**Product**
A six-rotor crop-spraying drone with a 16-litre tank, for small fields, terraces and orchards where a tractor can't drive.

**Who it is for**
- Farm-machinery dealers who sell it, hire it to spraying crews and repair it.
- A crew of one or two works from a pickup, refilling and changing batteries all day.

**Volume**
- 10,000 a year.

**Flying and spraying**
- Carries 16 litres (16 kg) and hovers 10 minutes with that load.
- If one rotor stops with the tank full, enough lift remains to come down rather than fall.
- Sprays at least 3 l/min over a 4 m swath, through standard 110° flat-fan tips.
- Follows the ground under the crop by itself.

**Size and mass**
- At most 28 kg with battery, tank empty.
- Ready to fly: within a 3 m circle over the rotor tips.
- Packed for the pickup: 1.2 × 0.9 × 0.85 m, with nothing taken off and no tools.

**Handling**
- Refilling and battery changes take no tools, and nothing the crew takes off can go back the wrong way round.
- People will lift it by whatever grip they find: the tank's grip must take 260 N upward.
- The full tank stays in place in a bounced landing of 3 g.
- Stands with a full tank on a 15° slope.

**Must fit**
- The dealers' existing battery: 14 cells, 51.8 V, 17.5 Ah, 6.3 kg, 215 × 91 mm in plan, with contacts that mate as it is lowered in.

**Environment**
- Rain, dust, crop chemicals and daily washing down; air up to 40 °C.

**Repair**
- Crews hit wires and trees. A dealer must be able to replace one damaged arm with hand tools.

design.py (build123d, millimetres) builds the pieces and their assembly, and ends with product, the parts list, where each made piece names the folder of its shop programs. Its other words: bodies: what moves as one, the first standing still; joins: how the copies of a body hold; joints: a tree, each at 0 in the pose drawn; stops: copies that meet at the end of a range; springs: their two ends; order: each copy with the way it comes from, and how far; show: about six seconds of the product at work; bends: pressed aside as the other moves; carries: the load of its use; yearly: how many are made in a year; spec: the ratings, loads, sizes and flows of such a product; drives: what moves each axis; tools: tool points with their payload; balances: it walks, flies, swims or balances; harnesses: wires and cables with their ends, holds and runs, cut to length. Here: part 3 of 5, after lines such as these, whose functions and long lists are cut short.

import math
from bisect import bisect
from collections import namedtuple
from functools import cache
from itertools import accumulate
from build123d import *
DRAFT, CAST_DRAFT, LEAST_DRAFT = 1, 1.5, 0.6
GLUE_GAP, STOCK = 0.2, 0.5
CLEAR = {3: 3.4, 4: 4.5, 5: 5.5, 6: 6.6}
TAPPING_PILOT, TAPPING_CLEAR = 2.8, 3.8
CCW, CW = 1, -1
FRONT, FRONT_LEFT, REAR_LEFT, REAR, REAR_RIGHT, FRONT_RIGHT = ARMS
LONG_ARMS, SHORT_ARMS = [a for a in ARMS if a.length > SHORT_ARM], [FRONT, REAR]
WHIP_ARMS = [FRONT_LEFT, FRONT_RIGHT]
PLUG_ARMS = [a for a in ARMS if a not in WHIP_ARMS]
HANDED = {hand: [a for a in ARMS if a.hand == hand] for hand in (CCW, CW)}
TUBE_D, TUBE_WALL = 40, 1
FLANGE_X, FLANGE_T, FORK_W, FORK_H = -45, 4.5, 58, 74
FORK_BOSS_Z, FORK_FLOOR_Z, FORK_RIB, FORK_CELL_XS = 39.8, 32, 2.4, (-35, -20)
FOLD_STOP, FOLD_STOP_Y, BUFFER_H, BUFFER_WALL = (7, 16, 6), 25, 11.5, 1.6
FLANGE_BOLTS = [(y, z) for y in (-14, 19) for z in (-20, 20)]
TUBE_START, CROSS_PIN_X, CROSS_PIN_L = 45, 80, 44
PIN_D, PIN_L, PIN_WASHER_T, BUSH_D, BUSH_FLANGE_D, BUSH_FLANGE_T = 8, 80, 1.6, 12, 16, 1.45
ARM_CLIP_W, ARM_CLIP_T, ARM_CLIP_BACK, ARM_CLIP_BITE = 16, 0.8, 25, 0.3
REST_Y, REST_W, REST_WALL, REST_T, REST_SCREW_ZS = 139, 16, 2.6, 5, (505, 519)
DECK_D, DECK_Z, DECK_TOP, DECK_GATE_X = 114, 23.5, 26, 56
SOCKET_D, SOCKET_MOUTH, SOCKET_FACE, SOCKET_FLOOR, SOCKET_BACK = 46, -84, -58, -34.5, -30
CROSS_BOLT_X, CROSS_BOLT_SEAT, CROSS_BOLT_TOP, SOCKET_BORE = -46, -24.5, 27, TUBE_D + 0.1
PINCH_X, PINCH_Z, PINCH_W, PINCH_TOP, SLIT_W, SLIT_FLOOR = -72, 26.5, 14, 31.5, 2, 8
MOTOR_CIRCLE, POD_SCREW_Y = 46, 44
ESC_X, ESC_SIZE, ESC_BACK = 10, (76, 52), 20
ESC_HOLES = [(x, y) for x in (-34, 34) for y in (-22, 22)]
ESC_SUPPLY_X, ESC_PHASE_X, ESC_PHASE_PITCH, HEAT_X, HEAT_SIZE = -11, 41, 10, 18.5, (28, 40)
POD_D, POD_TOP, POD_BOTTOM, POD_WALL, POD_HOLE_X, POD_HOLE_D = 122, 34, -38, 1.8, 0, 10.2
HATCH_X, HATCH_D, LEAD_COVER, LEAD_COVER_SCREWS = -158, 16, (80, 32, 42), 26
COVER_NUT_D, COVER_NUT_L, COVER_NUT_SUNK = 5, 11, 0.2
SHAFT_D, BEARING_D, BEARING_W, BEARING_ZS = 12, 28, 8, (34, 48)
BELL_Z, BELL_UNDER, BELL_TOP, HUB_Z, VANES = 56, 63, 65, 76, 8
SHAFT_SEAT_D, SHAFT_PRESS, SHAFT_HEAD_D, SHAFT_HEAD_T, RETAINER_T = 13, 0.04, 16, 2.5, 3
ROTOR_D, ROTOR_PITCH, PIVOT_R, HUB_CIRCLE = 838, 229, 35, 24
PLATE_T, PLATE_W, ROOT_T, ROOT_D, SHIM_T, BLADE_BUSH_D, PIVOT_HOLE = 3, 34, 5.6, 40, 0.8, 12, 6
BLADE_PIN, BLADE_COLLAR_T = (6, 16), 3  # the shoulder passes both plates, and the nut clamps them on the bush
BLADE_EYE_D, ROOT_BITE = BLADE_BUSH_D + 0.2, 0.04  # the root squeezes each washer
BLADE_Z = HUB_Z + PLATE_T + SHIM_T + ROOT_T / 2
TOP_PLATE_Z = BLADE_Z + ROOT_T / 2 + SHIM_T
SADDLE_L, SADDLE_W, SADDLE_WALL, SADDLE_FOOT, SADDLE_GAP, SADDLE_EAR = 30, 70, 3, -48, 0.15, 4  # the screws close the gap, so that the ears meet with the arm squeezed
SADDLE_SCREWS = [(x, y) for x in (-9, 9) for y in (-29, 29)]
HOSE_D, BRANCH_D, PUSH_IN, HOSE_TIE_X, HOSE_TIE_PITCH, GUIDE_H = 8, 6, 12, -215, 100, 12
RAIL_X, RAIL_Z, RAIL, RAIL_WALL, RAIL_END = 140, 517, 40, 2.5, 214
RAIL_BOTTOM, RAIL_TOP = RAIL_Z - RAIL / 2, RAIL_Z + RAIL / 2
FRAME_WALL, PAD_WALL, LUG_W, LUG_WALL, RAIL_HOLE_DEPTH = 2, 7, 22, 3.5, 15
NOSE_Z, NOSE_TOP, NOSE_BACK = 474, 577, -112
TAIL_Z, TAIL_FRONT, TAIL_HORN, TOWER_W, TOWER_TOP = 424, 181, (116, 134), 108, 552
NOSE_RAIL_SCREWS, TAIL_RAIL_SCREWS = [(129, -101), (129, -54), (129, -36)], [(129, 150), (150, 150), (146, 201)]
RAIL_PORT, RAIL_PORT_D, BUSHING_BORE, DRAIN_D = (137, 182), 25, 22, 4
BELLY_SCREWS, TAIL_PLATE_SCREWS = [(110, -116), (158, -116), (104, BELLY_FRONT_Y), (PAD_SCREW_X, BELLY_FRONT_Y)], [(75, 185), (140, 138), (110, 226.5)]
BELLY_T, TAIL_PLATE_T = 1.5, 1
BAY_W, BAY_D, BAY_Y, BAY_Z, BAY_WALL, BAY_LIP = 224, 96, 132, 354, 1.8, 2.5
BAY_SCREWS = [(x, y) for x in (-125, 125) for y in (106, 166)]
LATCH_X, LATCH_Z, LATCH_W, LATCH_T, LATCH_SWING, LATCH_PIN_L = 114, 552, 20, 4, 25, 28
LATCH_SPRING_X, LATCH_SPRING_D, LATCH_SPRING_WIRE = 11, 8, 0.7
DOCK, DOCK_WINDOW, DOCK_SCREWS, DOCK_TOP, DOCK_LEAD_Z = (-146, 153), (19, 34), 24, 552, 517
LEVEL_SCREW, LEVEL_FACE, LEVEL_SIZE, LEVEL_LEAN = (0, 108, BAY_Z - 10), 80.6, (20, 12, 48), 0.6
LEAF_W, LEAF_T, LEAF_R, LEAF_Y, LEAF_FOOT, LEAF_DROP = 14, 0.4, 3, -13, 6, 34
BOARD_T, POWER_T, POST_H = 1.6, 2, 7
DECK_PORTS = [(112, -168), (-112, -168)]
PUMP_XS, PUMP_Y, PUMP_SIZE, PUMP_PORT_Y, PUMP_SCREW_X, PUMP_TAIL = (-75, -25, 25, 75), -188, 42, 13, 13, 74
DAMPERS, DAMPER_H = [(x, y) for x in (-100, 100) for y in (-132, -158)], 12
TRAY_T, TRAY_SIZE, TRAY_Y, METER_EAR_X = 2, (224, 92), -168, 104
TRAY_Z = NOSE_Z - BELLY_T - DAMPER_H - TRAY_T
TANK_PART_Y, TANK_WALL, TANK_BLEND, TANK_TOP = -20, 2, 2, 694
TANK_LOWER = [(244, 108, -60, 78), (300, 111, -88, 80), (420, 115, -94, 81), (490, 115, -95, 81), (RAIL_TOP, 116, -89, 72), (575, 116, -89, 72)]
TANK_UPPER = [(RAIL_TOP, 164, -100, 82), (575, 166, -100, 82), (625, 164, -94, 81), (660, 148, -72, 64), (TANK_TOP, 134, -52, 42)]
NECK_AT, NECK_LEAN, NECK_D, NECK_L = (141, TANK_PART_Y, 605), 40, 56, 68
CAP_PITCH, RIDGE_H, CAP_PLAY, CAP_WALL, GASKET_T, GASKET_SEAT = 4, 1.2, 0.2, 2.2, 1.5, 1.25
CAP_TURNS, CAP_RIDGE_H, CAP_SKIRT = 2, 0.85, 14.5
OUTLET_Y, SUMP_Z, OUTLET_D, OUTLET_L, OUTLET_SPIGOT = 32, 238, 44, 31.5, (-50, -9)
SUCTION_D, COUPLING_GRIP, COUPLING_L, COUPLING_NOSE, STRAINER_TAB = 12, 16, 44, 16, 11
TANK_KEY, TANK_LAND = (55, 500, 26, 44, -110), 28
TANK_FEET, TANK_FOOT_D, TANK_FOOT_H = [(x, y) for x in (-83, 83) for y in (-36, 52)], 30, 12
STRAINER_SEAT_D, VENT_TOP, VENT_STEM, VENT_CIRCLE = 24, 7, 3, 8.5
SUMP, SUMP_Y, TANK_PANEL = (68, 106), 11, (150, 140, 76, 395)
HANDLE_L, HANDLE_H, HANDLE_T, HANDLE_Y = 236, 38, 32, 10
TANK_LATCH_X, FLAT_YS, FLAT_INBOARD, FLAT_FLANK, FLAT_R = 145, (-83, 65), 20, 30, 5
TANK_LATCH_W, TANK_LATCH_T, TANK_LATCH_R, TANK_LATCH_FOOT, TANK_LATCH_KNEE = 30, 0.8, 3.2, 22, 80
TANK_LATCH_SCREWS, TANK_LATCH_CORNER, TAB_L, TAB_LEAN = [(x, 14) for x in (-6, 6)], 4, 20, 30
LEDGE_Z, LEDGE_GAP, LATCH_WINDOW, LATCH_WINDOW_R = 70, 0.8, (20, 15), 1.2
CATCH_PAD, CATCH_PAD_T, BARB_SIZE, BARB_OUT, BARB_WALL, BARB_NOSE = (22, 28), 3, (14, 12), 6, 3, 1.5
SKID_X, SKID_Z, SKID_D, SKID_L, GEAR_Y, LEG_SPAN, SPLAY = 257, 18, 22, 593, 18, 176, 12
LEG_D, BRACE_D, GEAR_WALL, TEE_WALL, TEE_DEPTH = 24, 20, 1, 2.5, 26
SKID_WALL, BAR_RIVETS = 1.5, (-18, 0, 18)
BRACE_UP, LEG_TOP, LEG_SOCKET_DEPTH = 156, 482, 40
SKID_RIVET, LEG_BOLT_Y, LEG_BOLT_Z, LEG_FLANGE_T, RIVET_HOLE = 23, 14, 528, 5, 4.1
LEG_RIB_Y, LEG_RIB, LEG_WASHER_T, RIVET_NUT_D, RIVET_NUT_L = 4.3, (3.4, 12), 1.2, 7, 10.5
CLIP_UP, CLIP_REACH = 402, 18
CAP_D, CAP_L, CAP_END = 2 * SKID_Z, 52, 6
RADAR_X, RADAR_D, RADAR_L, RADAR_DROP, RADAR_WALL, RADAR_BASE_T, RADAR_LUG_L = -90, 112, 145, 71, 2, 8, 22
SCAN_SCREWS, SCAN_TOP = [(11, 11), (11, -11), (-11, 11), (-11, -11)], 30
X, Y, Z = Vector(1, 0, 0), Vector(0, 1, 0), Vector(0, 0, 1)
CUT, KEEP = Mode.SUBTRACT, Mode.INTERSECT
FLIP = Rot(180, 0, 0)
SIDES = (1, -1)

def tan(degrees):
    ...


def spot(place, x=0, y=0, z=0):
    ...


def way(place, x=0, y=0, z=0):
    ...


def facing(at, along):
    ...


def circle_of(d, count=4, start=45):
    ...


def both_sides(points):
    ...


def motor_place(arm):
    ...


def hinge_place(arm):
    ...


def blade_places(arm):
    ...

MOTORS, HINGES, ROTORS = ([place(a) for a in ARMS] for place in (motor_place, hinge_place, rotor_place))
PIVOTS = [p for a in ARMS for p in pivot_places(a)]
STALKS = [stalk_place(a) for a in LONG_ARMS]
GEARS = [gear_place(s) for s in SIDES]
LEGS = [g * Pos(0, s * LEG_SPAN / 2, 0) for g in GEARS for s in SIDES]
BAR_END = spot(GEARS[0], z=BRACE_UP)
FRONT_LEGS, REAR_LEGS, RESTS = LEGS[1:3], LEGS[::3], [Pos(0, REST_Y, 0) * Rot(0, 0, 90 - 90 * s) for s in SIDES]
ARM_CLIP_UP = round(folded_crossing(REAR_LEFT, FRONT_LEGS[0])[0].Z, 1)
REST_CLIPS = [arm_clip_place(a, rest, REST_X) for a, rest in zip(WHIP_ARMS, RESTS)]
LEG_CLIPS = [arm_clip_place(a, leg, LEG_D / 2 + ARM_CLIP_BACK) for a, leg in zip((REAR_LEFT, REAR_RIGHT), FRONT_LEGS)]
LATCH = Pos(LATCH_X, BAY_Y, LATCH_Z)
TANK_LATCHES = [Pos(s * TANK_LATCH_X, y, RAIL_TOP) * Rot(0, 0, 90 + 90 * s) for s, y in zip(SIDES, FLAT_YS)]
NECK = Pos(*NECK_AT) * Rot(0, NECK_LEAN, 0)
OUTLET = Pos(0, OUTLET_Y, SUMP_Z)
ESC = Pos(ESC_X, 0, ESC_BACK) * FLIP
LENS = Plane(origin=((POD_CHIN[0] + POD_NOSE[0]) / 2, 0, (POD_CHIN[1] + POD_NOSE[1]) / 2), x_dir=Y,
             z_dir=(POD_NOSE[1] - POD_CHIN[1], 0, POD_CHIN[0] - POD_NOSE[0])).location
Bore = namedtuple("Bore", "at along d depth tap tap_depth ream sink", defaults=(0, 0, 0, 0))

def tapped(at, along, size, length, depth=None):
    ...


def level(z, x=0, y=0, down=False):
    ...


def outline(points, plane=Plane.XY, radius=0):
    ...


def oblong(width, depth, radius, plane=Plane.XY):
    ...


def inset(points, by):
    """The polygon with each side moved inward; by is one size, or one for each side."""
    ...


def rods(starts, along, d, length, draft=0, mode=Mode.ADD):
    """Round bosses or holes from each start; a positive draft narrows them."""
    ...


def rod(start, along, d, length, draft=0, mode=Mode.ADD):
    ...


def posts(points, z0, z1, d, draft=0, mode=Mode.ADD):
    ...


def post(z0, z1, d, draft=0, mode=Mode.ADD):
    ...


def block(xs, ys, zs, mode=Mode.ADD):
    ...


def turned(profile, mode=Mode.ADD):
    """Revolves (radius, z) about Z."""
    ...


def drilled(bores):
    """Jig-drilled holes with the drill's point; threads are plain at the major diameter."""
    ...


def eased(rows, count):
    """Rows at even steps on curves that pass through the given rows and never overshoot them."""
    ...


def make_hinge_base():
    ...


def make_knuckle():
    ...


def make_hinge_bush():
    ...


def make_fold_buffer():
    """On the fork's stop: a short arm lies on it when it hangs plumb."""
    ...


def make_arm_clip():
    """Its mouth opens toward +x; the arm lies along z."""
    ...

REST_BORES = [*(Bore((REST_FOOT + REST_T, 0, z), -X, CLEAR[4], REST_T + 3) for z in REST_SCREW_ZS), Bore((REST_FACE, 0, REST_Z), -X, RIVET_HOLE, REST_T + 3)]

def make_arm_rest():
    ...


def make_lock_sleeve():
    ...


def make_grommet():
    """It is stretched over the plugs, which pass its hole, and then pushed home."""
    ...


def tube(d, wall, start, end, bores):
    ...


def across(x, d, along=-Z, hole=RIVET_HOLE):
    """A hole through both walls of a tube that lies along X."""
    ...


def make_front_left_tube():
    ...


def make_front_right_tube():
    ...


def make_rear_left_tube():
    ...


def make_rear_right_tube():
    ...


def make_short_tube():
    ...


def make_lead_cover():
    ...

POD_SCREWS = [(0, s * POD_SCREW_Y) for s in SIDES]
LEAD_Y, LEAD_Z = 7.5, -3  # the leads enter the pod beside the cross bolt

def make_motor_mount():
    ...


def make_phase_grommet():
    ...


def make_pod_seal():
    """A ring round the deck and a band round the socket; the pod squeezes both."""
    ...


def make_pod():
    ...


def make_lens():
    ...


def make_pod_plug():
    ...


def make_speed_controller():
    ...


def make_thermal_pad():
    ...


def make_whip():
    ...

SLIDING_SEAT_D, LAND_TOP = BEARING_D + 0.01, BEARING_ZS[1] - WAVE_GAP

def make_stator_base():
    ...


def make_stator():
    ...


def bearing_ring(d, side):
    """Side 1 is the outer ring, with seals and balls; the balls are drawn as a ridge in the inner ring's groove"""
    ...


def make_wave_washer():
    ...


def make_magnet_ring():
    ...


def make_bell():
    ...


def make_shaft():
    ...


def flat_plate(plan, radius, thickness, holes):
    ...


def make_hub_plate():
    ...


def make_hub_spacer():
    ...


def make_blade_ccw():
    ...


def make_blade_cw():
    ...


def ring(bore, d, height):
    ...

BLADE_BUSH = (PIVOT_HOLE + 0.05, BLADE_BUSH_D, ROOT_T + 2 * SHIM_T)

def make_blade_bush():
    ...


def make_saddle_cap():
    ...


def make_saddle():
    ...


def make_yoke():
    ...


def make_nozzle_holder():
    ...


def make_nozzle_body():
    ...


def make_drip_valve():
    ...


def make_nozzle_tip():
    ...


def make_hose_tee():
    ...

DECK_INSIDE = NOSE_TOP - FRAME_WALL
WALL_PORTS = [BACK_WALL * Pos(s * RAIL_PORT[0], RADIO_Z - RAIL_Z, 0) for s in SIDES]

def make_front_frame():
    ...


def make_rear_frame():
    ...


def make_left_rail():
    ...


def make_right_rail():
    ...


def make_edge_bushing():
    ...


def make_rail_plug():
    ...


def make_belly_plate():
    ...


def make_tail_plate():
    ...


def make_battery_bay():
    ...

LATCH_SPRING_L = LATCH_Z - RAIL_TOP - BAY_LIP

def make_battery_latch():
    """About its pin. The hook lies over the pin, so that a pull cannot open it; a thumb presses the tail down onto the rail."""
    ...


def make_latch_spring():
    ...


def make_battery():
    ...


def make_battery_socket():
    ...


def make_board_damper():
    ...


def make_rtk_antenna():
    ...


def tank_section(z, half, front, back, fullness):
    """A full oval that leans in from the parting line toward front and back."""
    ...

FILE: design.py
def tank_lobe(rows, wall, edge=9):
    """A body through the rows with both ends rounded, its skin set in by wall."""
    def rounded(row, up):
        z, half, front, back = row
        return [(z + up * (wall + (edge - wall) * (math.cos(turns[0]) - math.cos(a))), half - (by := edge - (edge - wall) * math.sin(a)), front + by, back - by) for a in turns]

    def set_in(before, row, after):
        return (row[0], *(v + s * wall * math.hypot(1, (b - a) / (after[0] - before[0])) for a, v, b, s in zip(before[1:], row[1:], after[1:], (-1, 1, -1))))

    turns = [math.radians(a) for a in (10, 30, 50, 70)]
    foot, head = rounded(rows[0], 1), rounded(rows[-1], -1)[::-1]
    waist = [foot[-1], *map(set_in, rows, rows[1:], rows[2:]), head[0]]
    with BuildPart() as lobe:
        for stretch in (foot, eased(waist, 3 * len(waist)), head):
            loft([tank_section(*row, 9 + wall / 4) for row in stretch])
    return lobe.part


def tank_flat(wall):
    """The room for a latch at a corner of the shoulder."""
    foot, reach = FLAT_INBOARD + wall * tan(45 - FLAT_FLANK / 2), 2 * FLAT_INBOARD
    plan = [(-reach, -wall), (foot, -wall), (foot + reach * tan(FLAT_FLANK), reach - wall), (-reach, reach - wall)]
    with BuildPart() as room:
        extrude(outline(plan, level(-1), FLAT_R + wall), TANK_TOP - RAIL_TOP)
    return room.part


@cache
def tank_body(wall, neck=NECK_L):
    width, height, y, z = TANK_PANEL
    with BuildPart() as body:
        extrude(oblong(*(v - wall / 2 for v in SUMP), 20, level(SUMP_Z + wall, 0, SUMP_Y)), 8, taper=-50)
        fillet(body.edges().group_by(Axis.Z)[0], 8 - wall)
        add(tank_lobe(TANK_LOWER, wall))
        add(tank_lobe(TANK_UPPER, wall))
        waist, half, front, back = TANK_LOWER[-2]
        loft([tank_section(waist - 3 + by + 1.4 * wall, half + by, front - by, back + by, 9) for by in (-2 - wall, 4 - wall / 2)])
        with Locations(NECK * Pos(0, 0, neck / 2 - 10) * Rot(0, 0, 90)):
            Cylinder(NECK_D / 2 - wall, neck + 20)
        fillet(body.edges(Select.NEW), TANK_BLEND + wall)
        for side in SIDES:  # the level sensor lies on the land between the panels
            panel = (width - TANK_LAND) / 2 - 9
            extrude(oblong(panel + wall / 2, height + wall / 2, 20, Plane(origin=(side * (width - panel) / 2, y - wall, z), x_dir=X, z_dir=Y)), 8, taper=-60, mode=CUT)
        add([place * tank_flat(wall) for place in TANK_LATCHES], mode=CUT)
        fillet(body.edges(Select.NEW), FLAT_R - wall)
        x, z, width, height, y = TANK_KEY  # turned round, the tank lands with this key on the battery bay
        extrude(oblong(width - 1.4 * wall, height - 1.4 * wall, 8 - 0.7 * wall, Plane(origin=(x, y + wall, z), x_dir=X, z_dir=Y)), 24, taper=-20)
    return body.part


TANK_DRAIN = Bore((0, OUTLET_Y, SUMP_Z), Z, STRAINER_SEAT_D + 2, 12)


def cap_thread(d, female=False):
    """The ridge of a neck whose end lies on z = 0, or that of its cap."""
    r, h, z = (d / 2 + RIDGE_H + CAP_PLAY, -CAP_RIDGE_H, -4) if female else (d / 2, RIDGE_H, -2.5)
    with BuildPart() as turn:
        with BuildLine():
            Helix(CAP_PITCH, CAP_PITCH, r)
        sweep(outline([(r - h / 2, -1.5), (r + 0.8 * h, -0.6), (r + h, 0), (r + 0.8 * h, 0.6), (r - h / 2, 1.5)], Plane.XZ), is_frenet=True)
    return [Pos(0, 0, z - (k + 1) * CAP_PITCH) * Rot(0, 0, 40) * turn.part for k in range(CAP_TURNS)]


NECK_END, OUTLET_END = NECK * Pos(0, 0, NECK_L), Pos(0, 0, -OUTLET_L) * FLIP


def tank_form(neck=NECK_L):
    with BuildPart() as form:
        add(tank_body(0, neck))
        add([NECK_END * turn for turn in cap_thread(NECK_D)])
    return form.part


def make_tank():
    with BuildPart() as tank:
        add(tank_form())
        add(tank_body(TANK_WALL, NECK_L + 1), mode=CUT)
        add([NECK_END * turn for turn in cap_thread(NECK_D - 2 * TANK_WALL - 0.6)], mode=CUT)
        drilled([TANK_DRAIN])
    return tank.part


def cap_bore(neck):
    return neck + 2 * (RIDGE_H + CAP_PLAY)


def screw_cap(neck, ribs=18):
    r, top, skirt = cap_bore(neck) / 2, GASKET_SEAT + CAP_WALL, CAP_SKIRT
    with BuildPart() as cap:
        turned([(0, GASKET_SEAT), (r - 0.1, GASKET_SEAT), (r + 0.2, -skirt), (r + CAP_WALL + 0.4, -skirt), (r + CAP_WALL, top - 1.5), (r + CAP_WALL - 1.5, top), (0, top)])
        posts(circle_of(2 * (r + CAP_WALL), ribs), -skirt, GASKET_SEAT, 2.4, 1.5)
        add(cap_thread(neck, female=True))
    return cap.part


def make_tank_lid():
    with BuildPart() as lid:
        add(screw_cap(NECK_D))
        post(GASKET_SEAT + CAP_WALL, VENT_TOP, 24, 10)
        post(GASKET_SEAT, VENT_TOP - CAP_WALL, 19, 10, CUT)
        post(0, VENT_TOP, VENT_STEM, mode=CUT)
        posts(circle_of(VENT_CIRCLE, 2), 0, VENT_TOP, 1.5, mode=CUT)
    return lid.part


def make_vent_valve():
    """Its skirt lets air in through the lid's two holes, and keeps liquid from coming out."""
    r, seat = VENT_STEM / 2, VENT_TOP - CAP_WALL
    with BuildPart() as valve:
        turned([(0, seat - 1.6), (3, seat - 1.4), (7, seat - 0.3), (7, seat + 0.1), (5.5, seat), (r, seat), (r, VENT_TOP), (r + 0.6, VENT_TOP), (r - 0.4, VENT_TOP + 2), (0, VENT_TOP + 2)])
    return valve.part


def make_drain_cap():
    return screw_cap(OUTLET_D)


def gasket(neck):
    return ring(neck - 7, cap_bore(neck) + 0.2, GASKET_T)


def make_tank_outlet():
    r, stop, (tip, z) = OUTLET_D / 2, CAP_SKIRT - OUTLET_L, OUTLET_SPIGOT
    with BuildPart() as outlet:
        turned([(0, 0), (r + 6, 0), (r + 6, -1.8), (r, -3), (r, -OUTLET_L), (0, -OUTLET_L)])
        add([OUTLET_END * turn for turn in cap_thread(OUTLET_D)])
        turned([(r - 1, stop - 0.35), (r + 4, stop + 0.35), (r + 4, stop + 1.8), (r - 1, stop + 2.5)])  # the cap stops here, with its gasket squeezed by a sixth
        rod((0, 0, z), -Y, SUCTION_D, -tip - 1)  # stem for a 12 mm push-in port
        rod((0, tip + 1, z), -Y, SUCTION_D, 1, 25)
        post(-OUTLET_L, -2.5, OUTLET_D - 5, DRAFT, CUT)
        post(-3, 0, STRAINER_SEAT_D, mode=CUT)
        rod((0, tip, z), Y, 7.6, -tip, LEAST_DRAFT, CUT)
    return outlet.part


def make_strainer():
    seat, foot = STRAINER_SEAT_D / 2, STRAINER_TAB - OUTLET_L
    with BuildPart() as strainer:
        post(-2.5, foot, 27)
        block((-9, 9), (-1.2, 1.2), (foot, -OUTLET_L))  # pull tab
        turned([(0, -2.5), (seat - 0.05, -2.5), (seat - 0.05, 0), (seat + 0.4, 0.5), (seat - 0.4, 2), (0, 2)])  # the bead snaps through the outlet's floor
        post(-4, foot + 1, 24, mode=CUT)
        post(-4, 2, 21, mode=CUT)
        with Locations((0, 0, foot / 2 - 1.5)), PolarLocations(13, 16):
            Box(4, 1.5, -foot - 7, mode=CUT)
    return strainer.part


def make_tank_coupling():
    """Along z from the tip of the outlet's stem. Both halves shut as they part; their valves are left out"""
    r, face = SUCTION_D / 2, COUPLING_L - COUPLING_GRIP
    with BuildPart() as insert:
        turned([(r, 0), (r, -COUPLING_GRIP), (8.5, -COUPLING_GRIP), (8.5, face), (r, face), (r, face + COUPLING_NOSE - 1), (r - 1, face + COUPLING_NOSE), (3.5, face + COUPLING_NOSE), (3.5, 0)])
    return insert.part


def make_hose_coupling():
    r, face = SUCTION_D / 2, COUPLING_L - COUPLING_GRIP
    end = face + COUPLING_L
    with BuildPart() as body:
        turned([(r, face), (11, face), (11, face + 22), (8.5, face + 25), (8.5, end), (r, end), (r, end - PUSH_IN), (3.5, end - PUSH_IN), (3.5, face + COUPLING_NOSE), (r, face + COUPLING_NOSE)])
        block((-6, 6), (-15, -9), (face + 1, face + 12))  # thumb latch
    return body.part


def make_tank_foot():
    r, wall = TANK_FOOT_D / 2, 2.4
    with BuildPart() as foot:
        turned([(0, -TANK_FOOT_H), (r - 3, -TANK_FOOT_H), (r - 1, 2 - TANK_FOOT_H), (r, 0), (r - wall, 0), (r - wall - 1.2, wall - TANK_FOOT_H), (0, wall - TANK_FOOT_H)])
    return foot.part


def make_tank_handle():
    half, bar = HANDLE_L / 2, 13
    band = both_sides([(half, 0), (half - 8, HANDLE_H)]) + both_sides([(half - bar - 8, 0), (half - bar - 10, HANDLE_H - bar)])[::-1]
    with BuildPart() as handle:
        with BuildSketch(Plane.XZ) as profile:
            Polygon(*band, align=None)
            fillet(profile.vertices().filter_by(lambda v: v.Y > 1), 12)
        extrude(amount=HANDLE_T / 2, taper=LEAST_DRAFT)
        with BuildSketch(Plane.XZ.offset(1.5)) as channel:
            Polygon(*inset(band, 3), align=None)
            fillet(channel.vertices().filter_by(lambda v: v.Y > 4), 12)
        extrude(amount=HANDLE_T / 2, taper=-DRAFT, mode=CUT)
        mirror(about=Plane.XZ)
    return handle.part


BARB_Z, LATCH_WINDOW_Z = LEDGE_Z - BARB_SIZE[1] / 2, LEDGE_Z + LEDGE_GAP - LATCH_WINDOW[1] / 2


def off_flat(y, z):
    return Plane(origin=(0, y, z), x_dir=X, z_dir=Y)


def make_tank_catch():
    """Its pad is hot-plate welded to the tank's flat. The ramps push the latch aside as the tank goes in; the ledge on top holds the tank down."""
    (width, height), tip = BARB_SIZE, CATCH_PAD_T + BARB_OUT
    with BuildPart() as barb:
        extrude(oblong(width, height, 1, off_flat(CATCH_PAD_T, BARB_Z)), BARB_OUT, taper=LEAST_DRAFT)
        extrude(oblong(width - 2 * BARB_WALL, height, 1, off_flat(CATCH_PAD_T, BARB_Z - BARB_WALL)), BARB_OUT, taper=-DRAFT, mode=CUT)
        split(bisect_by=Plane(origin=(0, tip, LEDGE_Z - BARB_NOSE), z_dir=(0, BARB_NOSE - height, BARB_OUT)))
    with BuildPart() as catch:
        extrude(oblong(*CATCH_PAD, 3, off_flat(0, TANK_LATCH_KNEE - CATCH_PAD[1] / 2)), CATCH_PAD_T, taper=DRAFT)
        add(barb.part)
    return catch.part


def make_tank_latch():
    """Free, the leaf leans toward the tank, so it presses on the catch's pad. The barb bears in the leaf's own plane, where a pull cannot open it; a thumb pushes the tab away."""
    t, face, back, lean = TANK_LATCH_T, CATCH_PAD_T, CATCH_PAD_T + TANK_LATCH_T, Rot(0, 0, -TAB_LEAN)
    tab = Pos(face, TANK_LATCH_KNEE) * lean
    outer, inner = [(face, 0), (face, TANK_LATCH_KNEE)], [(back, TANK_LATCH_KNEE - t * tan(TAB_LEAN / 2)), (back, t)]
    with BuildPart() as latch:
        with BuildSketch(Plane.YZ) as strip:
            Polygon((TANK_LATCH_FOOT, t), *inner[::-1], spot(tab, t, TAB_L), spot(tab, 0, TAB_L), *outer[::-1], (TANK_LATCH_FOOT, 0), align=None)
            for corners, radius in ((inner, TANK_LATCH_R), (outer, TANK_LATCH_R + t)):
                fillet([strip.vertices().sort_by_distance(corner)[0] for corner in corners], radius)
        extrude(amount=TANK_LATCH_W / 2, both=True)
        fillet(latch.edges().sort_by(SortBy.LENGTH)[:4], TANK_LATCH_CORNER)
        extrude(oblong(*LATCH_WINDOW, LATCH_WINDOW_R, off_flat(face, LATCH_WINDOW_Z)), t, mode=CUT)
        posts(TANK_LATCH_SCREWS, 0, t, CLEAR[4], mode=CUT)
    return latch.part


def make_level_sensor():
    """From the leaf's screw. It switches at the reserve of 2.5 litres; the flow meter tells when the tank is empty."""
    (width, depth, height), face = LEVEL_SIZE, LEVEL_FACE - LEVEL_SCREW[1]
    with BuildPart() as sensor:
        extrude(oblong(width, depth + 4, 1.5, level(0, 0, face + depth / 2 - 2, down=True)), height)
        split(bisect_by=Plane(origin=(0, face, 0), z_dir=(0, 1, -tan(LEVEL_LEAN))))
        split(bisect_by=Plane(origin=(0, face + 4, 0), z_dir=(0, 1, -tan(30))))  # lead-in for the tank
        block((-LEAF_W / 2, LEAF_W / 2), (face + depth, LEAF_Y - LEAF_T), (12 - LEAF_DROP, -LEAF_DROP))
    return sensor.part


def make_sensor_leaf():
    """Free, it leans toward the tank, and so presses the level sensor on it."""
    with BuildPart() as leaf:
        with BuildSketch(Plane.YZ) as strip:
            Polygon((LEAF_FOOT, 0), (LEAF_Y - LEAF_T, 0), (LEAF_Y - LEAF_T, -LEAF_DROP), (LEAF_Y, -LEAF_DROP), (LEAF_Y, -LEAF_T), (LEAF_FOOT, -LEAF_T), align=None)
            for corner, radius in (((LEAF_Y, -LEAF_T), LEAF_R), ((LEAF_Y - LEAF_T, 0), LEAF_R + LEAF_T)):
                fillet(strip.vertices().sort_by_distance(corner)[0], radius)
        extrude(amount=LEAF_W / 2, both=True)
        post(0, -1, TAPPING_CLEAR, mode=CUT)
    return leaf.part


PUMP_SCREWS = [(x + s * PUMP_SCREW_X, PUMP_Y) for x in PUMP_XS for s in SIDES]
METER_Y, MANIFOLD_Y, METER_H, MANIFOLD_INLET_X = PUMP_Y - PUMP_PORT_Y, PUMP_Y + PUMP_PORT_Y, 34, 50
METER_SCREWS = both_sides([(METER_EAR_X, METER_Y)])
METER_PORT_X, METER_PORT_ZS = METER_EAR_X + 16, (-10, -25)
PUMP_TRAY = (both_sides([(TRAY_SIZE[0] / 2, TRAY_Y + s * TRAY_SIZE[1] / 2) for s in SIDES]), 6, TRAY_T,
             [*((x, y, CLEAR[4]) for x, y in DAMPERS + PUMP_SCREWS + METER_SCREWS), *((x, -150, 32) for x in (-66, -22, 22, 66))])


def make_pump_tray():
    return flat_plate(*PUMP_TRAY)


def make_pump():
    with BuildPart() as pump:
        extrude(oblong(PUMP_SIZE, PUMP_SIZE + 4, 7, level(0, down=True)), PUMP_SIZE)
        rod((0, 0, -PUMP_SIZE / 2 - 1), Y, 35, PUMP_TAIL)
        posts([(0, s * PUMP_PORT_Y) for s in SIDES], -PUMP_SIZE, -PUMP_SIZE - 10, 10)
        posts([(0, s * PUMP_PORT_Y) for s in SIDES], -PUMP_SIZE + 8, -PUMP_SIZE - 10, 6, mode=CUT)
        posts([(s * PUMP_SCREW_X, 0) for s in SIDES], 0, -8, 4, mode=CUT)
    return pump.part


def make_flow_meter():
    ports = [(x, 0) for x in PUMP_XS]
    with BuildPart() as meter:
        extrude(oblong(2 * METER_EAR_X + 10, 26, 5, level(0, down=True)), METER_H)
        posts(both_sides([(METER_EAR_X, 0)]), 0, PUMP_SIZE, 9)
        rods([(-METER_PORT_X, 0, z) for z in METER_PORT_ZS], X, HOSE_D + 5, 2 * METER_PORT_X)
        posts(ports, 0, -11, 10, mode=CUT)
        posts(both_sides([(METER_EAR_X, 0)]), PUMP_SIZE, PUMP_SIZE - 8, 4, mode=CUT)
        for side in SIDES:
            for x, z in zip(PUMP_XS[:1:-1], METER_PORT_ZS):
                rod((side * (x - 2), 0, z), side * X, 5, METER_PORT_X, mode=CUT)
                posts([(side * x, 0)], 0, z - 3, 6, mode=CUT)
                rod((side * METER_PORT_X, 0, z), -side * X, HOSE_D, PUSH_IN, mode=CUT)  # push-in port for 8 x 5 tube
    return meter.part


def make_manifold():
    ports = [(x, 0) for x in PUMP_XS]
    with BuildPart() as manifold:
        posts(ports, 0, -20, 17)
        rod((PUMP_XS[0] - 10, 0, -20), X, 18, 2 * PUMP_XS[-1] + 20)
        posts([(MANIFOLD_INLET_X, 0)], -20, -42, SUCTION_D + 5)
        posts(ports, 0, -20, 10, mode=CUT)
        rod((PUMP_XS[0] - 7, 0, -20), X, 12, 2 * PUMP_XS[-1] + 14, mode=CUT)
        posts([(MANIFOLD_INLET_X, 0)], -20, -42, 8, mode=CUT)
        posts([(MANIFOLD_INLET_X, 0)], PUSH_IN - 42, -42, SUCTION_D, mode=CUT)  # push-in port for 12 x 9 tube
    return manifold.part


def make_damper():
    with BuildPart() as damper:
        turned([(2, 0), (7.5, 0), (7.5, 2), (6, DAMPER_H / 2), (7.5, DAMPER_H - 2), (7.5, DAMPER_H), (2, DAMPER_H), (2, DAMPER_H - 5.3), (0, DAMPER_H - 5.3), (0, 5.3), (2, 5.3)])
    return damper.part


# ---------------------------------------------------------------- landing gear

def tee_floor(run):
    return (run + GLUE_GAP) / 2 + TEE_WALL


def tee_rivet(run):
    return tee_floor(run) + TEE_DEPTH / 2 + 2


def tee_outside(d):
    return d + GLUE_GAP + 2 * TEE_WALL


LEG_RIVET_UP = LEG_TOP - LEG_SOCKET_DEPTH + 12
SKID = (SKID_D, SKID_WALL, -SKID_L / 2, SKID_L / 2, [across(s * LEG_SPAN / 2 + t * SKID_RIVET, SKID_D) for s in SIDES for t in SIDES])
LEG = (LEG_D, GEAR_WALL, tee_floor(SKID_D), LEG_TOP, [across(x, LEG_D) for x in (tee_rivet(SKID_D), BRACE_UP, LEG_RIVET_UP)])
FRONT_LEG = (*LEG[:-1], [*LEG[-1], across(ARM_CLIP_UP, LEG_D)])
BRACE = (BRACE_D, GEAR_WALL, tee_floor(LEG_D) - LEG_SPAN / 2, LEG_SPAN / 2 - tee_floor(LEG_D), [*(across(s * (LEG_SPAN / 2 - tee_rivet(LEG_D)), BRACE_D) for s in SIDES), *(across(x, BRACE_D, way(Rot(SPLAY, 0, 0), y=1)) for x in BAR_RIVETS)])
CROSSBAR = (BRACE_D, GEAR_WALL, tee_floor(BRACE_D) - BAR_END.X, BAR_END.X - tee_floor(BRACE_D), [*(across(s * (BAR_END.X - tee_rivet(BRACE_D)), BRACE_D) for s in SIDES), across(RADAR_X + RADAR_LUG_L / 2, BRACE_D, -Y)])


def make_skid():
    return tube(*SKID)


def make_leg():
    return tube(*LEG)


def make_front_leg():
    return tube(*FRONT_LEG)


def make_brace():
    return tube(*BRACE)


def make_crossbar():
    return tube(*CROSSBAR)


# Run's diameter, branch's diameter, half length, rivets through the run
SKID_TEE = (SKID_D, LEG_D, SKID_RIVET + 8, [across(s * SKID_RIVET, tee_outside(SKID_D)) for s in SIDES])
BRACE_TEE = (LEG_D, BRACE_D, 17, [across(0, tee_outside(LEG_D), -Y)])
BAR_TEE = (BRACE_D, BRACE_D, BAR_RIVETS[-1] + 8, [across(x, tee_outside(BRACE_D), -Y) for x in BAR_RIVETS])


def tee_bores(run, branch, half, rivets):
    return [*rivets, Bore((0, tee_outside(branch) / 2 + 0.5, tee_rivet(run)), -Y, RIVET_HOLE, tee_outside(branch) + 4)]


def tee_moulding(run, branch, half, rivets):
    foot, floor = min(tee_outside(branch), tee_outside(run) - 1) / 2, tee_floor(run)
    with BuildPart() as tee:
        rod((-half, 0, 0), X, tee_outside(run), 2 * half)
        turned([(0, 0), (foot - 0.5, 0), (tee_outside(branch) / 2, floor + 1), (tee_outside(branch) / 2, floor + TEE_DEPTH), (0, floor + TEE_DEPTH)])
        for side in SIDES:
            rod((0, 0, 0), side * X, run + 0.1, half, -LEAST_DRAFT, CUT)
        post(floor, floor + TEE_DEPTH, branch + 0.1, -LEAST_DRAFT, CUT)
        post(floor, 0, branch - 3, DRAFT, CUT)
    return tee.part


def riveted_tee(*size):
    with BuildPart() as tee:
        add(tee_moulding(*size))
        drilled(tee_bores(*size))
    return tee.part


def make_skid_tee():
    return riveted_tee(*SKID_TEE)


def make_brace_tee():
    return riveted_tee(*BRACE_TEE)


def make_bar_tee():
    return riveted_tee(*BAR_TEE)


LEG_FLANGE = Plane(GEARS[0].inverse() * Plane(origin=(RAIL_X + RAIL / 2, GEAR_Y, LEG_BOLT_Z), x_dir=Y, z_dir=X).location)
LEG_SOCKET_D = tee_outside(LEG_D) + 2
LEG_SOCKET_BORES = [Bore((LEG_SOCKET_D / 2 + 0.5, 0, LEG_RIVET_UP), -X, RIVET_HOLE, LEG_SOCKET_D + 4),
                    *(Bore(spot(LEG_FLANGE.location, s * LEG_BOLT_Y, 0, LEG_FLANGE_T), -LEG_FLANGE.z_dir, CLEAR[5], LEG_FLANGE_T + 3) for s in SIDES)]


def leg_socket_moulding():
    r, mouth, top, bolts = LEG_SOCKET_D / 2, LEG_TOP - LEG_SOCKET_DEPTH, LEG_TOP + 4, LEG_FLANGE.origin.Z
    with BuildPart() as socket:
        for side in SIDES:
            extrude(oblong(LEG_RIB[0], bolts - top + 26, 0, Plane(origin=(0, side * LEG_RIB_Y, (top + bolts) / 2 - 8), x_dir=Y, z_dir=X)), 30, taper=LEAST_DRAFT)
        extrude(oblong(200, 200, 0, LEG_FLANGE), LEG_FLANGE_T + LEG_RIB[1], mode=KEEP)
        with BuildPart():
            extrude(outline(both_sides([(r + 1.5, mouth + 15), (LEG_BOLT_Y + 8.5, top + 6), (LEG_BOLT_Y + 8.5, bolts + 8)]), Plane.YZ.offset(-5), 5), 30, taper=DRAFT)
            extrude(oblong(200, 200, 0, LEG_FLANGE), LEG_FLANGE_T, mode=KEEP)
        post(mouth, top, LEG_SOCKET_D)
        extrude(oblong(LEG_SOCKET_D + 0.6, 19, 0, Plane(origin=(4.4, 0, top - 9), x_dir=Y, z_dir=-X)), 5, taper=DRAFT)
        turned([(0, top), (r, top), (0, top + 0.4)])
        post(LEG_TOP, mouth, LEG_D + 0.1, -LEAST_DRAFT, CUT)
    return socket.part


def make_leg_socket():
    with BuildPart() as socket:
        add(leg_socket_moulding())
        drilled(LEG_SOCKET_BORES)
    return socket.part


def make_hose_clip():
    with BuildPart() as clip:
        post(-5, 5, LEG_D + 4)
        rod((-CLIP_REACH, -5, 0), Y, HOSE_D + 4, 10)
        post(-7, 7, LEG_D, mode=CUT)
        rod((-CLIP_REACH, -5, 0), Y, HOSE_D - 0.1, 10, mode=CUT)
    return clip.part


def make_hose_guide():
    with BuildPart() as guide:
        post(GUIDE_H, GUIDE_H - 2, 11)
        post(GUIDE_H, 0, 6)
        rod((-3, 0, 0), X, HOSE_D + 4, 6)
        rod((-4, 0, 0), X, HOSE_D - 0.1, 8, mode=CUT)
    return guide.part


def make_skid_cap():
    r, grip, mouth = CAP_D / 2, (SKID_D + 0.1) / 2, CAP_END - CAP_L
    with BuildPart() as cap:
        turned([(0, 0), (grip, 0), (grip, mouth), (r - 3, mouth), (r, mouth + 5), (r, -14), (r - 2, -2), (r - 6, CAP_END - 2), (r - 11, CAP_END), (0, CAP_END)])
    return cap.part


# ---------------------------------------------------------------- radar, its axis along z and the crossbar at +y

RADAR_SCREW_Z, RADAR_LUG_D = RADAR_BASE_T + 6, BRACE_D + 8
RADAR_SCREW_WAYS = [Vector(*p) for p in circle_of(2, 3, 30)]
RADAR_SPIGOT_R = RADAR_D / 2 - RADAR_WALL - 0.15
RADAR_CORD, RADAR_GROOVE_D, RADAR_GROOVE_W = 2.5, 103.4, 3.3  # static groove for a metric O-ring 102 x 2.5
RADAR_GROOVE_Z, RADAR_LAND, RADAR_LEAD_IN = RADAR_LUG_L + 2, 2, (0.5, 1.5)  # the grooving tool passes over the lug
RADAR_BASE_BORES = [*(tapped(v * RADAR_SPIGOT_R + Z * RADAR_SCREW_Z, -v, 3, 7) for v in RADAR_SCREW_WAYS), Bore((0, RADAR_DROP, 0), Z, BRACE_D + 0.1, RADAR_LUG_L + 8),
                    Bore((RADAR_LUG_D / 2 + 0.5, RADAR_DROP, RADAR_LUG_L / 2), -X, RIVET_HOLE, RADAR_LUG_D + 4)]

RADAR_COVER_BORES = [Bore(v * RADAR_D / 2 + Z * RADAR_SCREW_Z, -v, CLEAR[3], 5) for v in RADAR_SCREW_WAYS]


def radar_base_casting():
    r, top = RADAR_D / 2, RADAR_GROOVE_Z + RADAR_GROOVE_W + RADAR_LAND
    with BuildPart() as base:
        turned([(5, 0), (r + 0.2, 0), (r, RADAR_BASE_T), (RADAR_SPIGOT_R, RADAR_BASE_T), (RADAR_SPIGOT_R - 0.4, top), (RADAR_SPIGOT_R - 3.6, top), (RADAR_SPIGOT_R - 4.5, 2), (5.1, 2)])
        extrude(oblong(RADAR_LUG_D - 1, 19, 2, level(0, 0, r + 4)), RADAR_BASE_T, taper=2)
        posts([(0, RADAR_DROP)], 0, RADAR_LUG_L, RADAR_LUG_D + 0.4, 1.1)
        posts([(0, RADAR_DROP)], RADAR_LUG_L, 0, BRACE_D - 1, 2, CUT)
        posts(SCAN_SCREWS, 2, 0, CLEAR[3] + 0.2, 3, CUT)
    return base.part


def make_radar_seal():
    with BuildPart() as seal:
        turned([(1.95, -1.5), (7, -1.5), (7, 0), (5.45, 0), (5.45, 1.1), (4.9, 1.5), (1.95, 1.5)])
    return seal.part


def make_radar_base():
    with BuildPart() as base:
        add(radar_base_casting())
        with Locations((0, 0, RADAR_GROOVE_Z)):
            add(ring(RADAR_GROOVE_D, RADAR_D, RADAR_GROOVE_W), mode=CUT)
        drilled(RADAR_BASE_BORES)
    return base.part


def make_radar_o_ring():
    with BuildPart() as o_ring:
        Torus((RADAR_GROOVE_D + RADAR_CORD) / 2, RADAR_CORD / 2)
    return o_ring.part


def radar_body(wall):
    with BuildPart() as body:
        post(RADAR_BASE_T, RADAR_L - wall, RADAR_D - 2 * wall, DRAFT)
        fillet(body.edges().sort_by(Axis.Z)[-1], 9 - wall)
    return body.part


def radar_cover_moulding():
    mouth, (flare, depth) = RADAR_D / 2 - RADAR_WALL, RADAR_LEAD_IN
    with BuildPart() as cover:
        add(radar_body(0))
        add(radar_body(RADAR_WALL), mode=CUT)
        turned([(mouth + flare, RADAR_BASE_T), (mouth - flare, RADAR_BASE_T + 2 * depth), (mouth - flare, RADAR_BASE_T)], CUT)
    return cover.part


def make_radar_cover():
    with BuildPart() as cover:
        add(radar_cover_moulding())
        drilled(RADAR_COVER_BORES)
    return cover.part


SCAN_JOINT_Z, ARRAY_SCREWS = 16, [(s * 13, 0) for s in SIDES]


def make_scan_stator():
    with BuildPart() as stator:
        post(2, SCAN_JOINT_Z, 42)
        post(SCAN_JOINT_Z, SCAN_TOP - 8, 34)
        posts(SCAN_SCREWS, 2, 10, 3, mode=CUT)
    return stator.part


def make_scan_rotor():
    with BuildPart() as rotor:
        post(SCAN_JOINT_Z + 0.2, SCAN_TOP, 42)
        post(SCAN_JOINT_Z, SCAN_TOP - 8, 34.1, mode=CUT)
        posts(ARRAY_SCREWS, SCAN_TOP, SCAN_TOP - 7, 3, mode=CUT)
    return rotor.part


def make_radar_array():
    with BuildPart() as array:
        post(SCAN_TOP, SCAN_TOP + 2, 40)
        extrude(oblong(10, 78, 2, level(SCAN_TOP + 2)), 98)
        with Locations(Plane.YZ.offset(5) * Pos(0, SCAN_TOP + 53)), GridLocations(18, 22, 4, 4):
            Box(10, 13, 0.6)
        posts(ARRAY_SCREWS, SCAN_TOP, SCAN_TOP + 2, CLEAR[3], mode=CUT)
    return array.part


# ---------------------------------------------------------------- standard parts

def hexagon(flats, plane):
    with BuildSketch(plane) as sketch:
        RegularPolygon(flats / 2, 6, major_radius=False)
    return sketch.sketch


@cache
def button_screw(size, length):
    head, height, key = {3: (5.7, 1.65, 2), 4: (7.6, 2.2, 2.5), 5: (9.5, 2.75, 3), 6: (10.5, 3.3, 4)}[size]
    r, tip = size / 2, 0.12 * size
    with BuildPart() as screw:
        turned([(0, -length), (r - tip, -length), (r, tip - length), (r, 0), (head / 2, 0), (head / 2, 0.15 * height), (0.45 * head, 0.42 * height), (0.35 * head, 0.76 * height), (0.22 * head, height), (0, height)])
        extrude(hexagon(key, level(height, down=True)), 0.6 * height, mode=CUT)
    return screw.part


def cap_screw(length):
    with BuildPart() as screw:  # ISO 4762, M4
        turned([(0, -length), (1.5, -length), (2, 0.5 - length), (2, 0), (3.5, 0), (3.5, 3.6), (3.1, 4), (0, 4)])
        extrude(hexagon(3, level(4, down=True)), 2.2, mode=CUT)
    return screw.part


def tapping_screw():
    with BuildPart() as screw:
        turned([(0, -9.5), (0.35, -9.5), (1.75, -6.7), (1.75, 0), (3.3, 0), (3.3, 1.7), (2.25, 2.9), (0, 2.9)])
        for size in ((3.6, 0.8), (0.8, 3.6)):
            extrude(oblong(*size, 0, level(2.9, down=True)), 1.5, mode=CUT)
    return screw.part


def shoulder_screw(d, length):
    size, thread_length, head, height, key = {6: (5, 9.5, 10, 4.5, 3), 8: (6, 11, 13, 5.5, 4)}[d]
    r, shoulder, tip = size / 2, d / 2 - 0.015, -length - thread_length
    with BuildPart() as screw:  # ISO 7379, shoulder f9
        turned([(0, tip), (r - 0.6, tip), (r, tip + 0.6), (r, -length), (shoulder, -length), (shoulder, 0), (head / 2, 0), (head / 2, height - 0.5), (head / 2 - 0.5, height), (0, height)])
        extrude(hexagon(key, level(height, down=True)), 0.6 * height, mode=CUT)
    return screw.part


def rivet_nut(size, d, length, grip, closed=False):
    r, bore, back = d / 2, size / 2, -grip
    end = [(r, 1 - length), (r - 1, -length), (0, -length), (0, 1 - length), (bore, 1 - length)] if closed else [(r, -length), (bore, -length)]
    with BuildPart() as part:  # as set; its small head, which sinks into the hole's edge, is left out
        turned([(bore + 0.3, 0), (r, 0), (r, back), (1.34 * r, back), (1.34 * r, back - 1.2), (r, back - 1.5), *end, (bore, back - 1.5), (bore + 0.3, back - 1.5)])
    return part.part


@cache
def nut(size, flats, height, collar=0):
    with BuildPart() as part:
        extrude(hexagon(flats, Plane.XY), height)
        if collar:
            post(height, height + collar, 0.94 * flats, 18)
        post(0, height + collar, size, mode=CUT)
    return part.part


def dowel(length):
    with BuildPart() as part:  # ISO 2338, 4 mm
        post(0, length, 4)
        chamfer(part.edges().filter_by(GeomType.CIRCLE), 0.4)
    return part.part


def rivet(grip):
    with BuildPart() as part:
        turned([(0, 2.4), (2.2, 1.8), (3.5, 0), (2, 0), (2, -grip), (3.5, -grip), (2.2, -grip - 1.8), (0, -grip - 2.4)])
    return part.part


# ---------------------------------------------------------------- places of copies

def at(points, z, place=Location(), turn=Location()):
    return [place * Pos(x, y, z) * turn for x, y in points]


def on_each(places, *parts):
    return [p * q for p in places for q in parts]


def over(bores, gap=0.0):
    """Where the head of a screw or rivet sits on each of these holes."""
    return [facing(Vector(b.at) + Vector(b.along) * gap, -Vector(b.along)) for b in bores]


ALONG_Y, UP_LEG = Rot(0, 0, 90), Rot(0, -90, 0)
SKID_TEES = on_each(LEGS, ALONG_Y)
BRACE_TEES = [leg * Plane(origin=(0, 0, BRACE_UP), x_dir=Z, z_dir=-s * Y).location for leg, s in zip(LEGS, SIDES * 2)]
BAR_TEES = [Plane(origin=(s * BAR_END.X, GEAR_Y, BAR_END.Z), x_dir=Y, z_dir=-s * X).location for s in SIDES]
PUMPS = at([(x, PUMP_Y) for x in PUMP_XS], TRAY_Z)
SOCKET = Pos(*DOCK, RAIL_TOP)
COUPLING = OUTLET * Plane(origin=(0, *OUTLET_SPIGOT), x_dir=X, z_dir=-Y).location
COVER_SCREWS = [(HATCH_X + s * LEAD_COVER_SCREWS, 0) for s in SIDES]
CLIP_RIVET = facing((ARM_CLIP_T - ARM_CLIP_BACK, 0, 0), X)
REST_GRIP, LEG_GRIP = REST_T + ARM_CLIP_T, LEG_D + ARM_CLIP_T
PIN_HEADS = [p * (FLIP if way(p, z=1).Z < -0.5 else Location()) * Pos(0, 0, FORK_BOSS_Z) for p in HINGES]


def tee_rivets(places, size, which):
    return on_each(places, *over(tee_bores(*size)[which], 0.5))


RUN, BRANCH = slice(None, -1), slice(-1, None)

if __name__ == "__main__":
    hinge_base, knuckle, hinge_bush, lock_sleeve, grommet, lead_cover = make_hinge_base(), make_knuckle(), make_hinge_bush(), make_lock_sleeve(), make_grommet(), make_lead_cover()
    short_tube, fold_buffer, arm_clip, arm_rest, edge_bushing = make_short_tube(), make_fold_buffer(), make_arm_clip(), make_arm_rest(), make_edge_bushing()
    motor_mount, pod, lens, pod_plug, whip = make_motor_mount(), make_pod(), make_lens(), make_pod_plug(), make_whip()
    speed_controller, thermal_pad = make_speed_controller(), make_thermal_pad()
    stator_base, stator, magnet_ring, bell, shaft = make_stator_base(), make_stator(), make_magnet_ring(), make_bell(), make_shaft()
    hub_plate, hub_spacer, blade_ccw, blade_cw, blade_bush = make_hub_plate(), make_hub_spacer(), make_blade_ccw(), make_blade_cw(), make_blade_bush()
    saddle, saddle_cap, yoke, hose_tee, hose_guide = make_saddle(), make_saddle_cap(), make_yoke(), make_hose_tee(), make_hose_guide()
    nozzle_holder, nozzle_body, drip_valve, nozzle_tip = make_nozzle_holder(), make_nozzle_body(), make_drip_valve(), make_nozzle_tip()
    skid, leg, brace, skid_cap, leg_socket = make_skid(), make_leg(), make_brace(), make_skid_cap(), make_leg_socket()
    skid_tee, brace_tee, bar_tee, hose_clip = make_skid_tee(), make_brace_tee(), make_bar_tee(), make_hose_clip()
    pump, damper, rtk_antenna, rail_plug = make_pump(), make_damper(), make_rtk_antenna(), make_rail_plug()
    inner_ring, outer_ring = bearing_ring(SHAFT_D, -1), bearing_ring(BEARING_D, 1)
    retainer, shim, insert = ring(6.4, 17, RETAINER_T), ring(BLADE_EYE_D, 25, SHIM_T), ring(4, 5, -6)
    tapping, hinge_pin, cross_pin = tapping_screw(), shoulder_screw(PIN_D, PIN_L), dowel(CROSS_PIN_L)
    nut_m4, nut_m5, nut_m6, thin_nut = nut(4, 7, 3.2, 1.8), nut(5, 8, 4.7, 1.5), nut(6, 10, 5.2, 1.8), nut(10, 16, 5)
    skid_rivet, leg_rivet, brace_rivet = (rivet(tee_outside(d)) for d in (SKID_D, LEG_D, BRACE_D))
    socket_rivet, cross_bolt, blade_bolt, leg_nut = rivet(LEG_SOCKET_D), cap_screw(50), shoulder_screw(*BLADE_PIN), rivet_nut(5, RIVET_NUT_D, RIVET_NUT_L, RAIL_WALL)
    bearing_spacer, pin_washer, leg_washer = ring(SHAFT_D + 0.1, 16, BEARING_ZS[1] - BEARING_ZS[0] - BEARING_W), ring(6.4, 18, PIN_WASHER_T), ring(5.3, 15, LEG_WASHER_T)
    phase_grommet, board_damper, pod_seal, wave_washer = make_phase_grommet(), make_board_damper(), make_pod_seal(), make_wave_washer()
    front_leg, tank_foot, cover_nut = make_front_leg(), make_tank_foot(), rivet_nut(3, COVER_NUT_D, COVER_NUT_L, TUBE_WALL + 0.1, closed=True)
    rest_rivet, clip_rivet, blade_collar = rivet(REST_GRIP), rivet(LEG_GRIP), ring(6.4, 17, BLADE_COLLAR_T)
    tank_catch, tank_latch = make_tank_catch(), make_tank_latch()

    assembly = Compound(children=[
        Location() * make_front_frame(),  # Front frame-1
        Location() * make_rear_frame(),  # Rear frame-1
        Location() * make_left_rail(),  # Left rail-1
        Location() * make_right_rail(),  # Right rail-1
        *[p * button_screw(5, 12) for p in at(both_sides(NOSE_RAIL_SCREWS + TAIL_RAIL_SCREWS), RAIL_BOTTOM + RAIL_WALL)],  # Rail screw
        *[p * rail_plug for p in at(both_sides([(RAIL_X, RAIL_END)]), RAIL_Z, turn=Rot(-90, 0, 0))],  # Rail plug
        *[p * edge_bushing for p in WALL_PORTS + at(both_sides([RAIL_PORT]), RAIL_BOTTOM - LUG_WALL, turn=FLIP)],  # Edge bushing
        *[p * arm_rest for p in RESTS],  # Arm rest
        *[p * button_screw(4, 8) for p in on_each(RESTS, *over(REST_BORES[:-1]))],  # Rest screw
        *[p * arm_clip for p in REST_CLIPS + LEG_CLIPS],  # Arm clip
        *[p * CLIP_RIVET * rest_rivet for p in REST_CLIPS],  # Rest rivet
        *[p * CLIP_RIVET * clip_rivet for p in LEG_CLIPS],  # Clip rivet
        Pos(0, 0, NOSE_Z - BELLY_T) * make_belly_plate(),  # Belly plate-1
        Pos(0, 0, TAIL_Z - TAIL_PLATE_T) * make_tail_plate(),  # Tail plate-1
        *[p * button_screw(3, 8) for p in at(both_sides(BELLY_SCREWS), NOSE_Z - BELLY_T, turn=FLIP)],  # Belly screw
        *[p * button_screw(3, 8) for p in at(both_sides(TAIL_PLATE_SCREWS), TAIL_Z - TAIL_PLATE_T, turn=FLIP)],  # Tail plate screw
        Location() * make_battery_bay(),  # Battery bay-1
        *[p * tapping for p in at(BAY_SCREWS, RAIL_TOP + BAY_LIP)],  # Bay screw
        Location() * make_battery(),  # Battery-1
        LATCH * make_battery_latch(),  # Battery latch-1
        LATCH * facing((0, -LATCH_PIN_L / 2, 0), Y) * dowel(LATCH_PIN_L),  # Latch pin-1
        LATCH * Pos(LATCH_SPRING_X, 0, -LATCH_SPRING_L) * make_latch_spring(),  # Latch spring-1
        SOCKET * make_battery_socket(),  # Battery socket-1
        *[p * tapping for p in at([(0, s * DOCK_SCREWS) for s in SIDES], 2.5, SOCKET)],  # Socket screw

        *[p * hinge_base for p in HINGES],  # Hinge base
        *[p * button_screw(5, 12) for p in on_each(HINGES, *(facing((FLANGE_X + FLANGE_T, y, z), X) for y, z in FLANGE_BOLTS))],  # Hinge screw
        *[p * hinge_bush for p in on_each(HINGES, Location(), FLIP)],  # Hinge bush
        *[p * hinge_pin for p in PIN_HEADS],  # Hinge pin
        *[p * Pos(0, 0, -PIN_L) * FLIP * pin_washer for p in PIN_HEADS],  # Hinge washer
        *[p * Pos(0, 0, -PIN_L - PIN_WASHER_T) * FLIP * nut_m6 for p in PIN_HEADS],  # Hinge nut
        *[p * grommet for p in on_each(HINGES, facing((FLANGE_X, 0, 0), X)) + on_each(MOTORS, facing((SOCKET_FLOOR, LEAD_Y, LEAD_Z), X)) + at(DECK_PORTS, DECK_INSIDE)],  # Grommet
        *[hinge_place(a) * Plane(origin=(FLANGE_X + FLANGE_T, FOLD_STOP_Y, 0), x_dir=Y, z_dir=X).location * fold_buffer for a in SHORT_ARMS],  # Fold buffer
        *[p * knuckle for p in HINGES],  # Knuckle
        *[p * lock_sleeve for p in HINGES],  # Lock sleeve
        *[p * Pos(CROSS_PIN_X, 0, -CROSS_PIN_L / 2) * cross_pin for p in HINGES],  # Cross pin
        *[motor_place(a) * short_tube for a in SHORT_ARMS],  # Short tube
        motor_place(FRONT_LEFT) * make_front_left_tube(),  # Front left tube-1
        motor_place(FRONT_RIGHT) * make_front_right_tube(),  # Front right tube-1
        motor_place(REAR_LEFT) * make_rear_left_tube(),  # Rear left tube-1
        motor_place(REAR_RIGHT) * make_rear_right_tube(),  # Rear right tube-1
        *[p * Pos(HATCH_X, 0, 0) * lead_cover for p in MOTORS],  # Lead cover
        *[p * cover_nut for p in on_each(MOTORS, *at(COVER_SCREWS, TUBE_D / 2 - COVER_NUT_SUNK))],  # Lead cover nut
        *[p * button_screw(3, 10) for p in on_each(MOTORS, *at(COVER_SCREWS, TUBE_D / 2 + 2))],  # Lead cover screw

        *[p * motor_mount for p in MOTORS],  # Motor mount
        *[p * Pos(CROSS_BOLT_X, 0, CROSS_BOLT_SEAT) * FLIP * cross_bolt for p in MOTORS],  # Cross bolt
        *[p * facing((PINCH_X, PINCH_W / 2 - 0.2, PINCH_Z), Y) * button_screw(4, 16) for p in MOTORS],  # Pinch screw
        *[p * pod_seal for p in MOTORS],  # Pod seal
        *[p * Pos(ESC_PHASE_X, 0, DECK_TOP) * phase_grommet for p in MOTORS],  # Phase grommet
        *[p * ESC * speed_controller for p in MOTORS],  # Speed controller
        *[p * Pos(HEAT_X, 0, ESC_BACK) * thermal_pad for p in MOTORS],  # Thermal pad
        *[p * button_screw(3, 6) for p in on_each(MOTORS, *at(ESC_HOLES, BOARD_T, ESC))],  # Controller screw
        *[p * pod for p in MOTORS],  # Pod
        *[p * LENS * lens for p in MOTORS],  # Lens
        *[p * button_screw(4, 8) for p in on_each(MOTORS, *at(POD_SCREWS, DECK_Z - 2, turn=FLIP))],  # Pod screw
        *[motor_place(a) * Pos(POD_HOLE_X, 0, POD_BOTTOM) * pod_plug for a in PLUG_ARMS],  # Pod plug
        *[motor_place(a) * Pos(POD_HOLE_X, 0, POD_BOTTOM) * whip for a in WHIP_ARMS],  # Whip antenna
        *[motor_place(a) * Pos(POD_HOLE_X, 0, POD_BOTTOM + POD_WALL) * thin_nut for a in WHIP_ARMS],  # Whip nut

        *[p * stator_base for p in MOTORS],  # Stator base
        *[p * button_screw(4, 10) for p in on_each(MOTORS, *at(circle_of(MOTOR_CIRCLE), DECK_Z, turn=FLIP))],  # Motor screw
        *[p * stator for p in MOTORS],  # Stator
        *[p * Pos(0, 0, z) * outer_ring for p in MOTORS for z in BEARING_ZS],  # Bearing outer
        *[p * Pos(0, 0, z) * inner_ring for p in ROTORS for z in BEARING_ZS],  # Bearing inner
        *[p * Pos(0, 0, BEARING_ZS[0] + BEARING_W) * bearing_spacer for p in ROTORS],  # Bearing spacer
        *[p * Pos(0, 0, LAND_TOP) * wave_washer for p in MOTORS],  # Wave washer
        *[p * magnet_ring for p in ROTORS],  # Magnet ring
        *[p * bell for p in ROTORS],  # Bell
        *[p * shaft for p in ROTORS],  # Shaft
        *[p * Pos(0, 0, BEARING_ZS[0] - RETAINER_T) * retainer for p in ROTORS],  # Retainer washer
        *[p * Pos(0, 0, BEARING_ZS[0] - RETAINER_T) * FLIP * button_screw(6, 12) for p in ROTORS],  # Retainer screw

        *[p * Pos(0, 0, z) * hub_plate for p in ROTORS for z in (HUB_Z, TOP_PLATE_Z)],  # Hub plate
        *[p * Pos(0, 0, HUB_Z + PLATE_T) * hub_spacer for p in ROTORS],  # Hub spacer
        *[p * button_screw(4, 22) for p in on_each(ROTORS, *at(circle_of(HUB_CIRCLE), TOP_PLATE_Z + PLATE_T))],  # Hub screw
        *[p * blade_ccw for a in HANDED[CCW] for p in blade_places(a)],  # Blade CCW
        *[p * blade_cw for a in HANDED[CW] for p in blade_places(a)],  # Blade CW
        *[p * Pos(0, 0, BLADE_Z - BLADE_BUSH[2] / 2) * blade_bush for p in PIVOTS],  # Blade bush
        *[p * Pos(0, 0, z) * shim for p in PIVOTS for z in (HUB_Z + PLATE_T, TOP_PLATE_Z - SHIM_T)],  # Friction washer
        *[p * Pos(0, 0, TOP_PLATE_Z + PLATE_T) * blade_collar for p in PIVOTS],  # Blade washer
        *[p * Pos(0, 0, TOP_PLATE_Z + PLATE_T + BLADE_COLLAR_T) * blade_bolt for p in PIVOTS],  # Blade bolt
        *[p * Pos(0, 0, HUB_Z) * FLIP * nut_m5 for p in PIVOTS],  # Blade nut

        *[p * saddle for p in STALKS],  # Saddle
        *[p * saddle_cap for p in STALKS],  # Saddle cap
        *[p * insert for p in on_each(STALKS, *at(SADDLE_SCREWS, -SADDLE_GAP))],  # Saddle insert
        *[p * button_screw(4, 12) for p in on_each(STALKS, *at(SADDLE_SCREWS, SADDLE_GAP + SADDLE_EAR))],  # Saddle screw
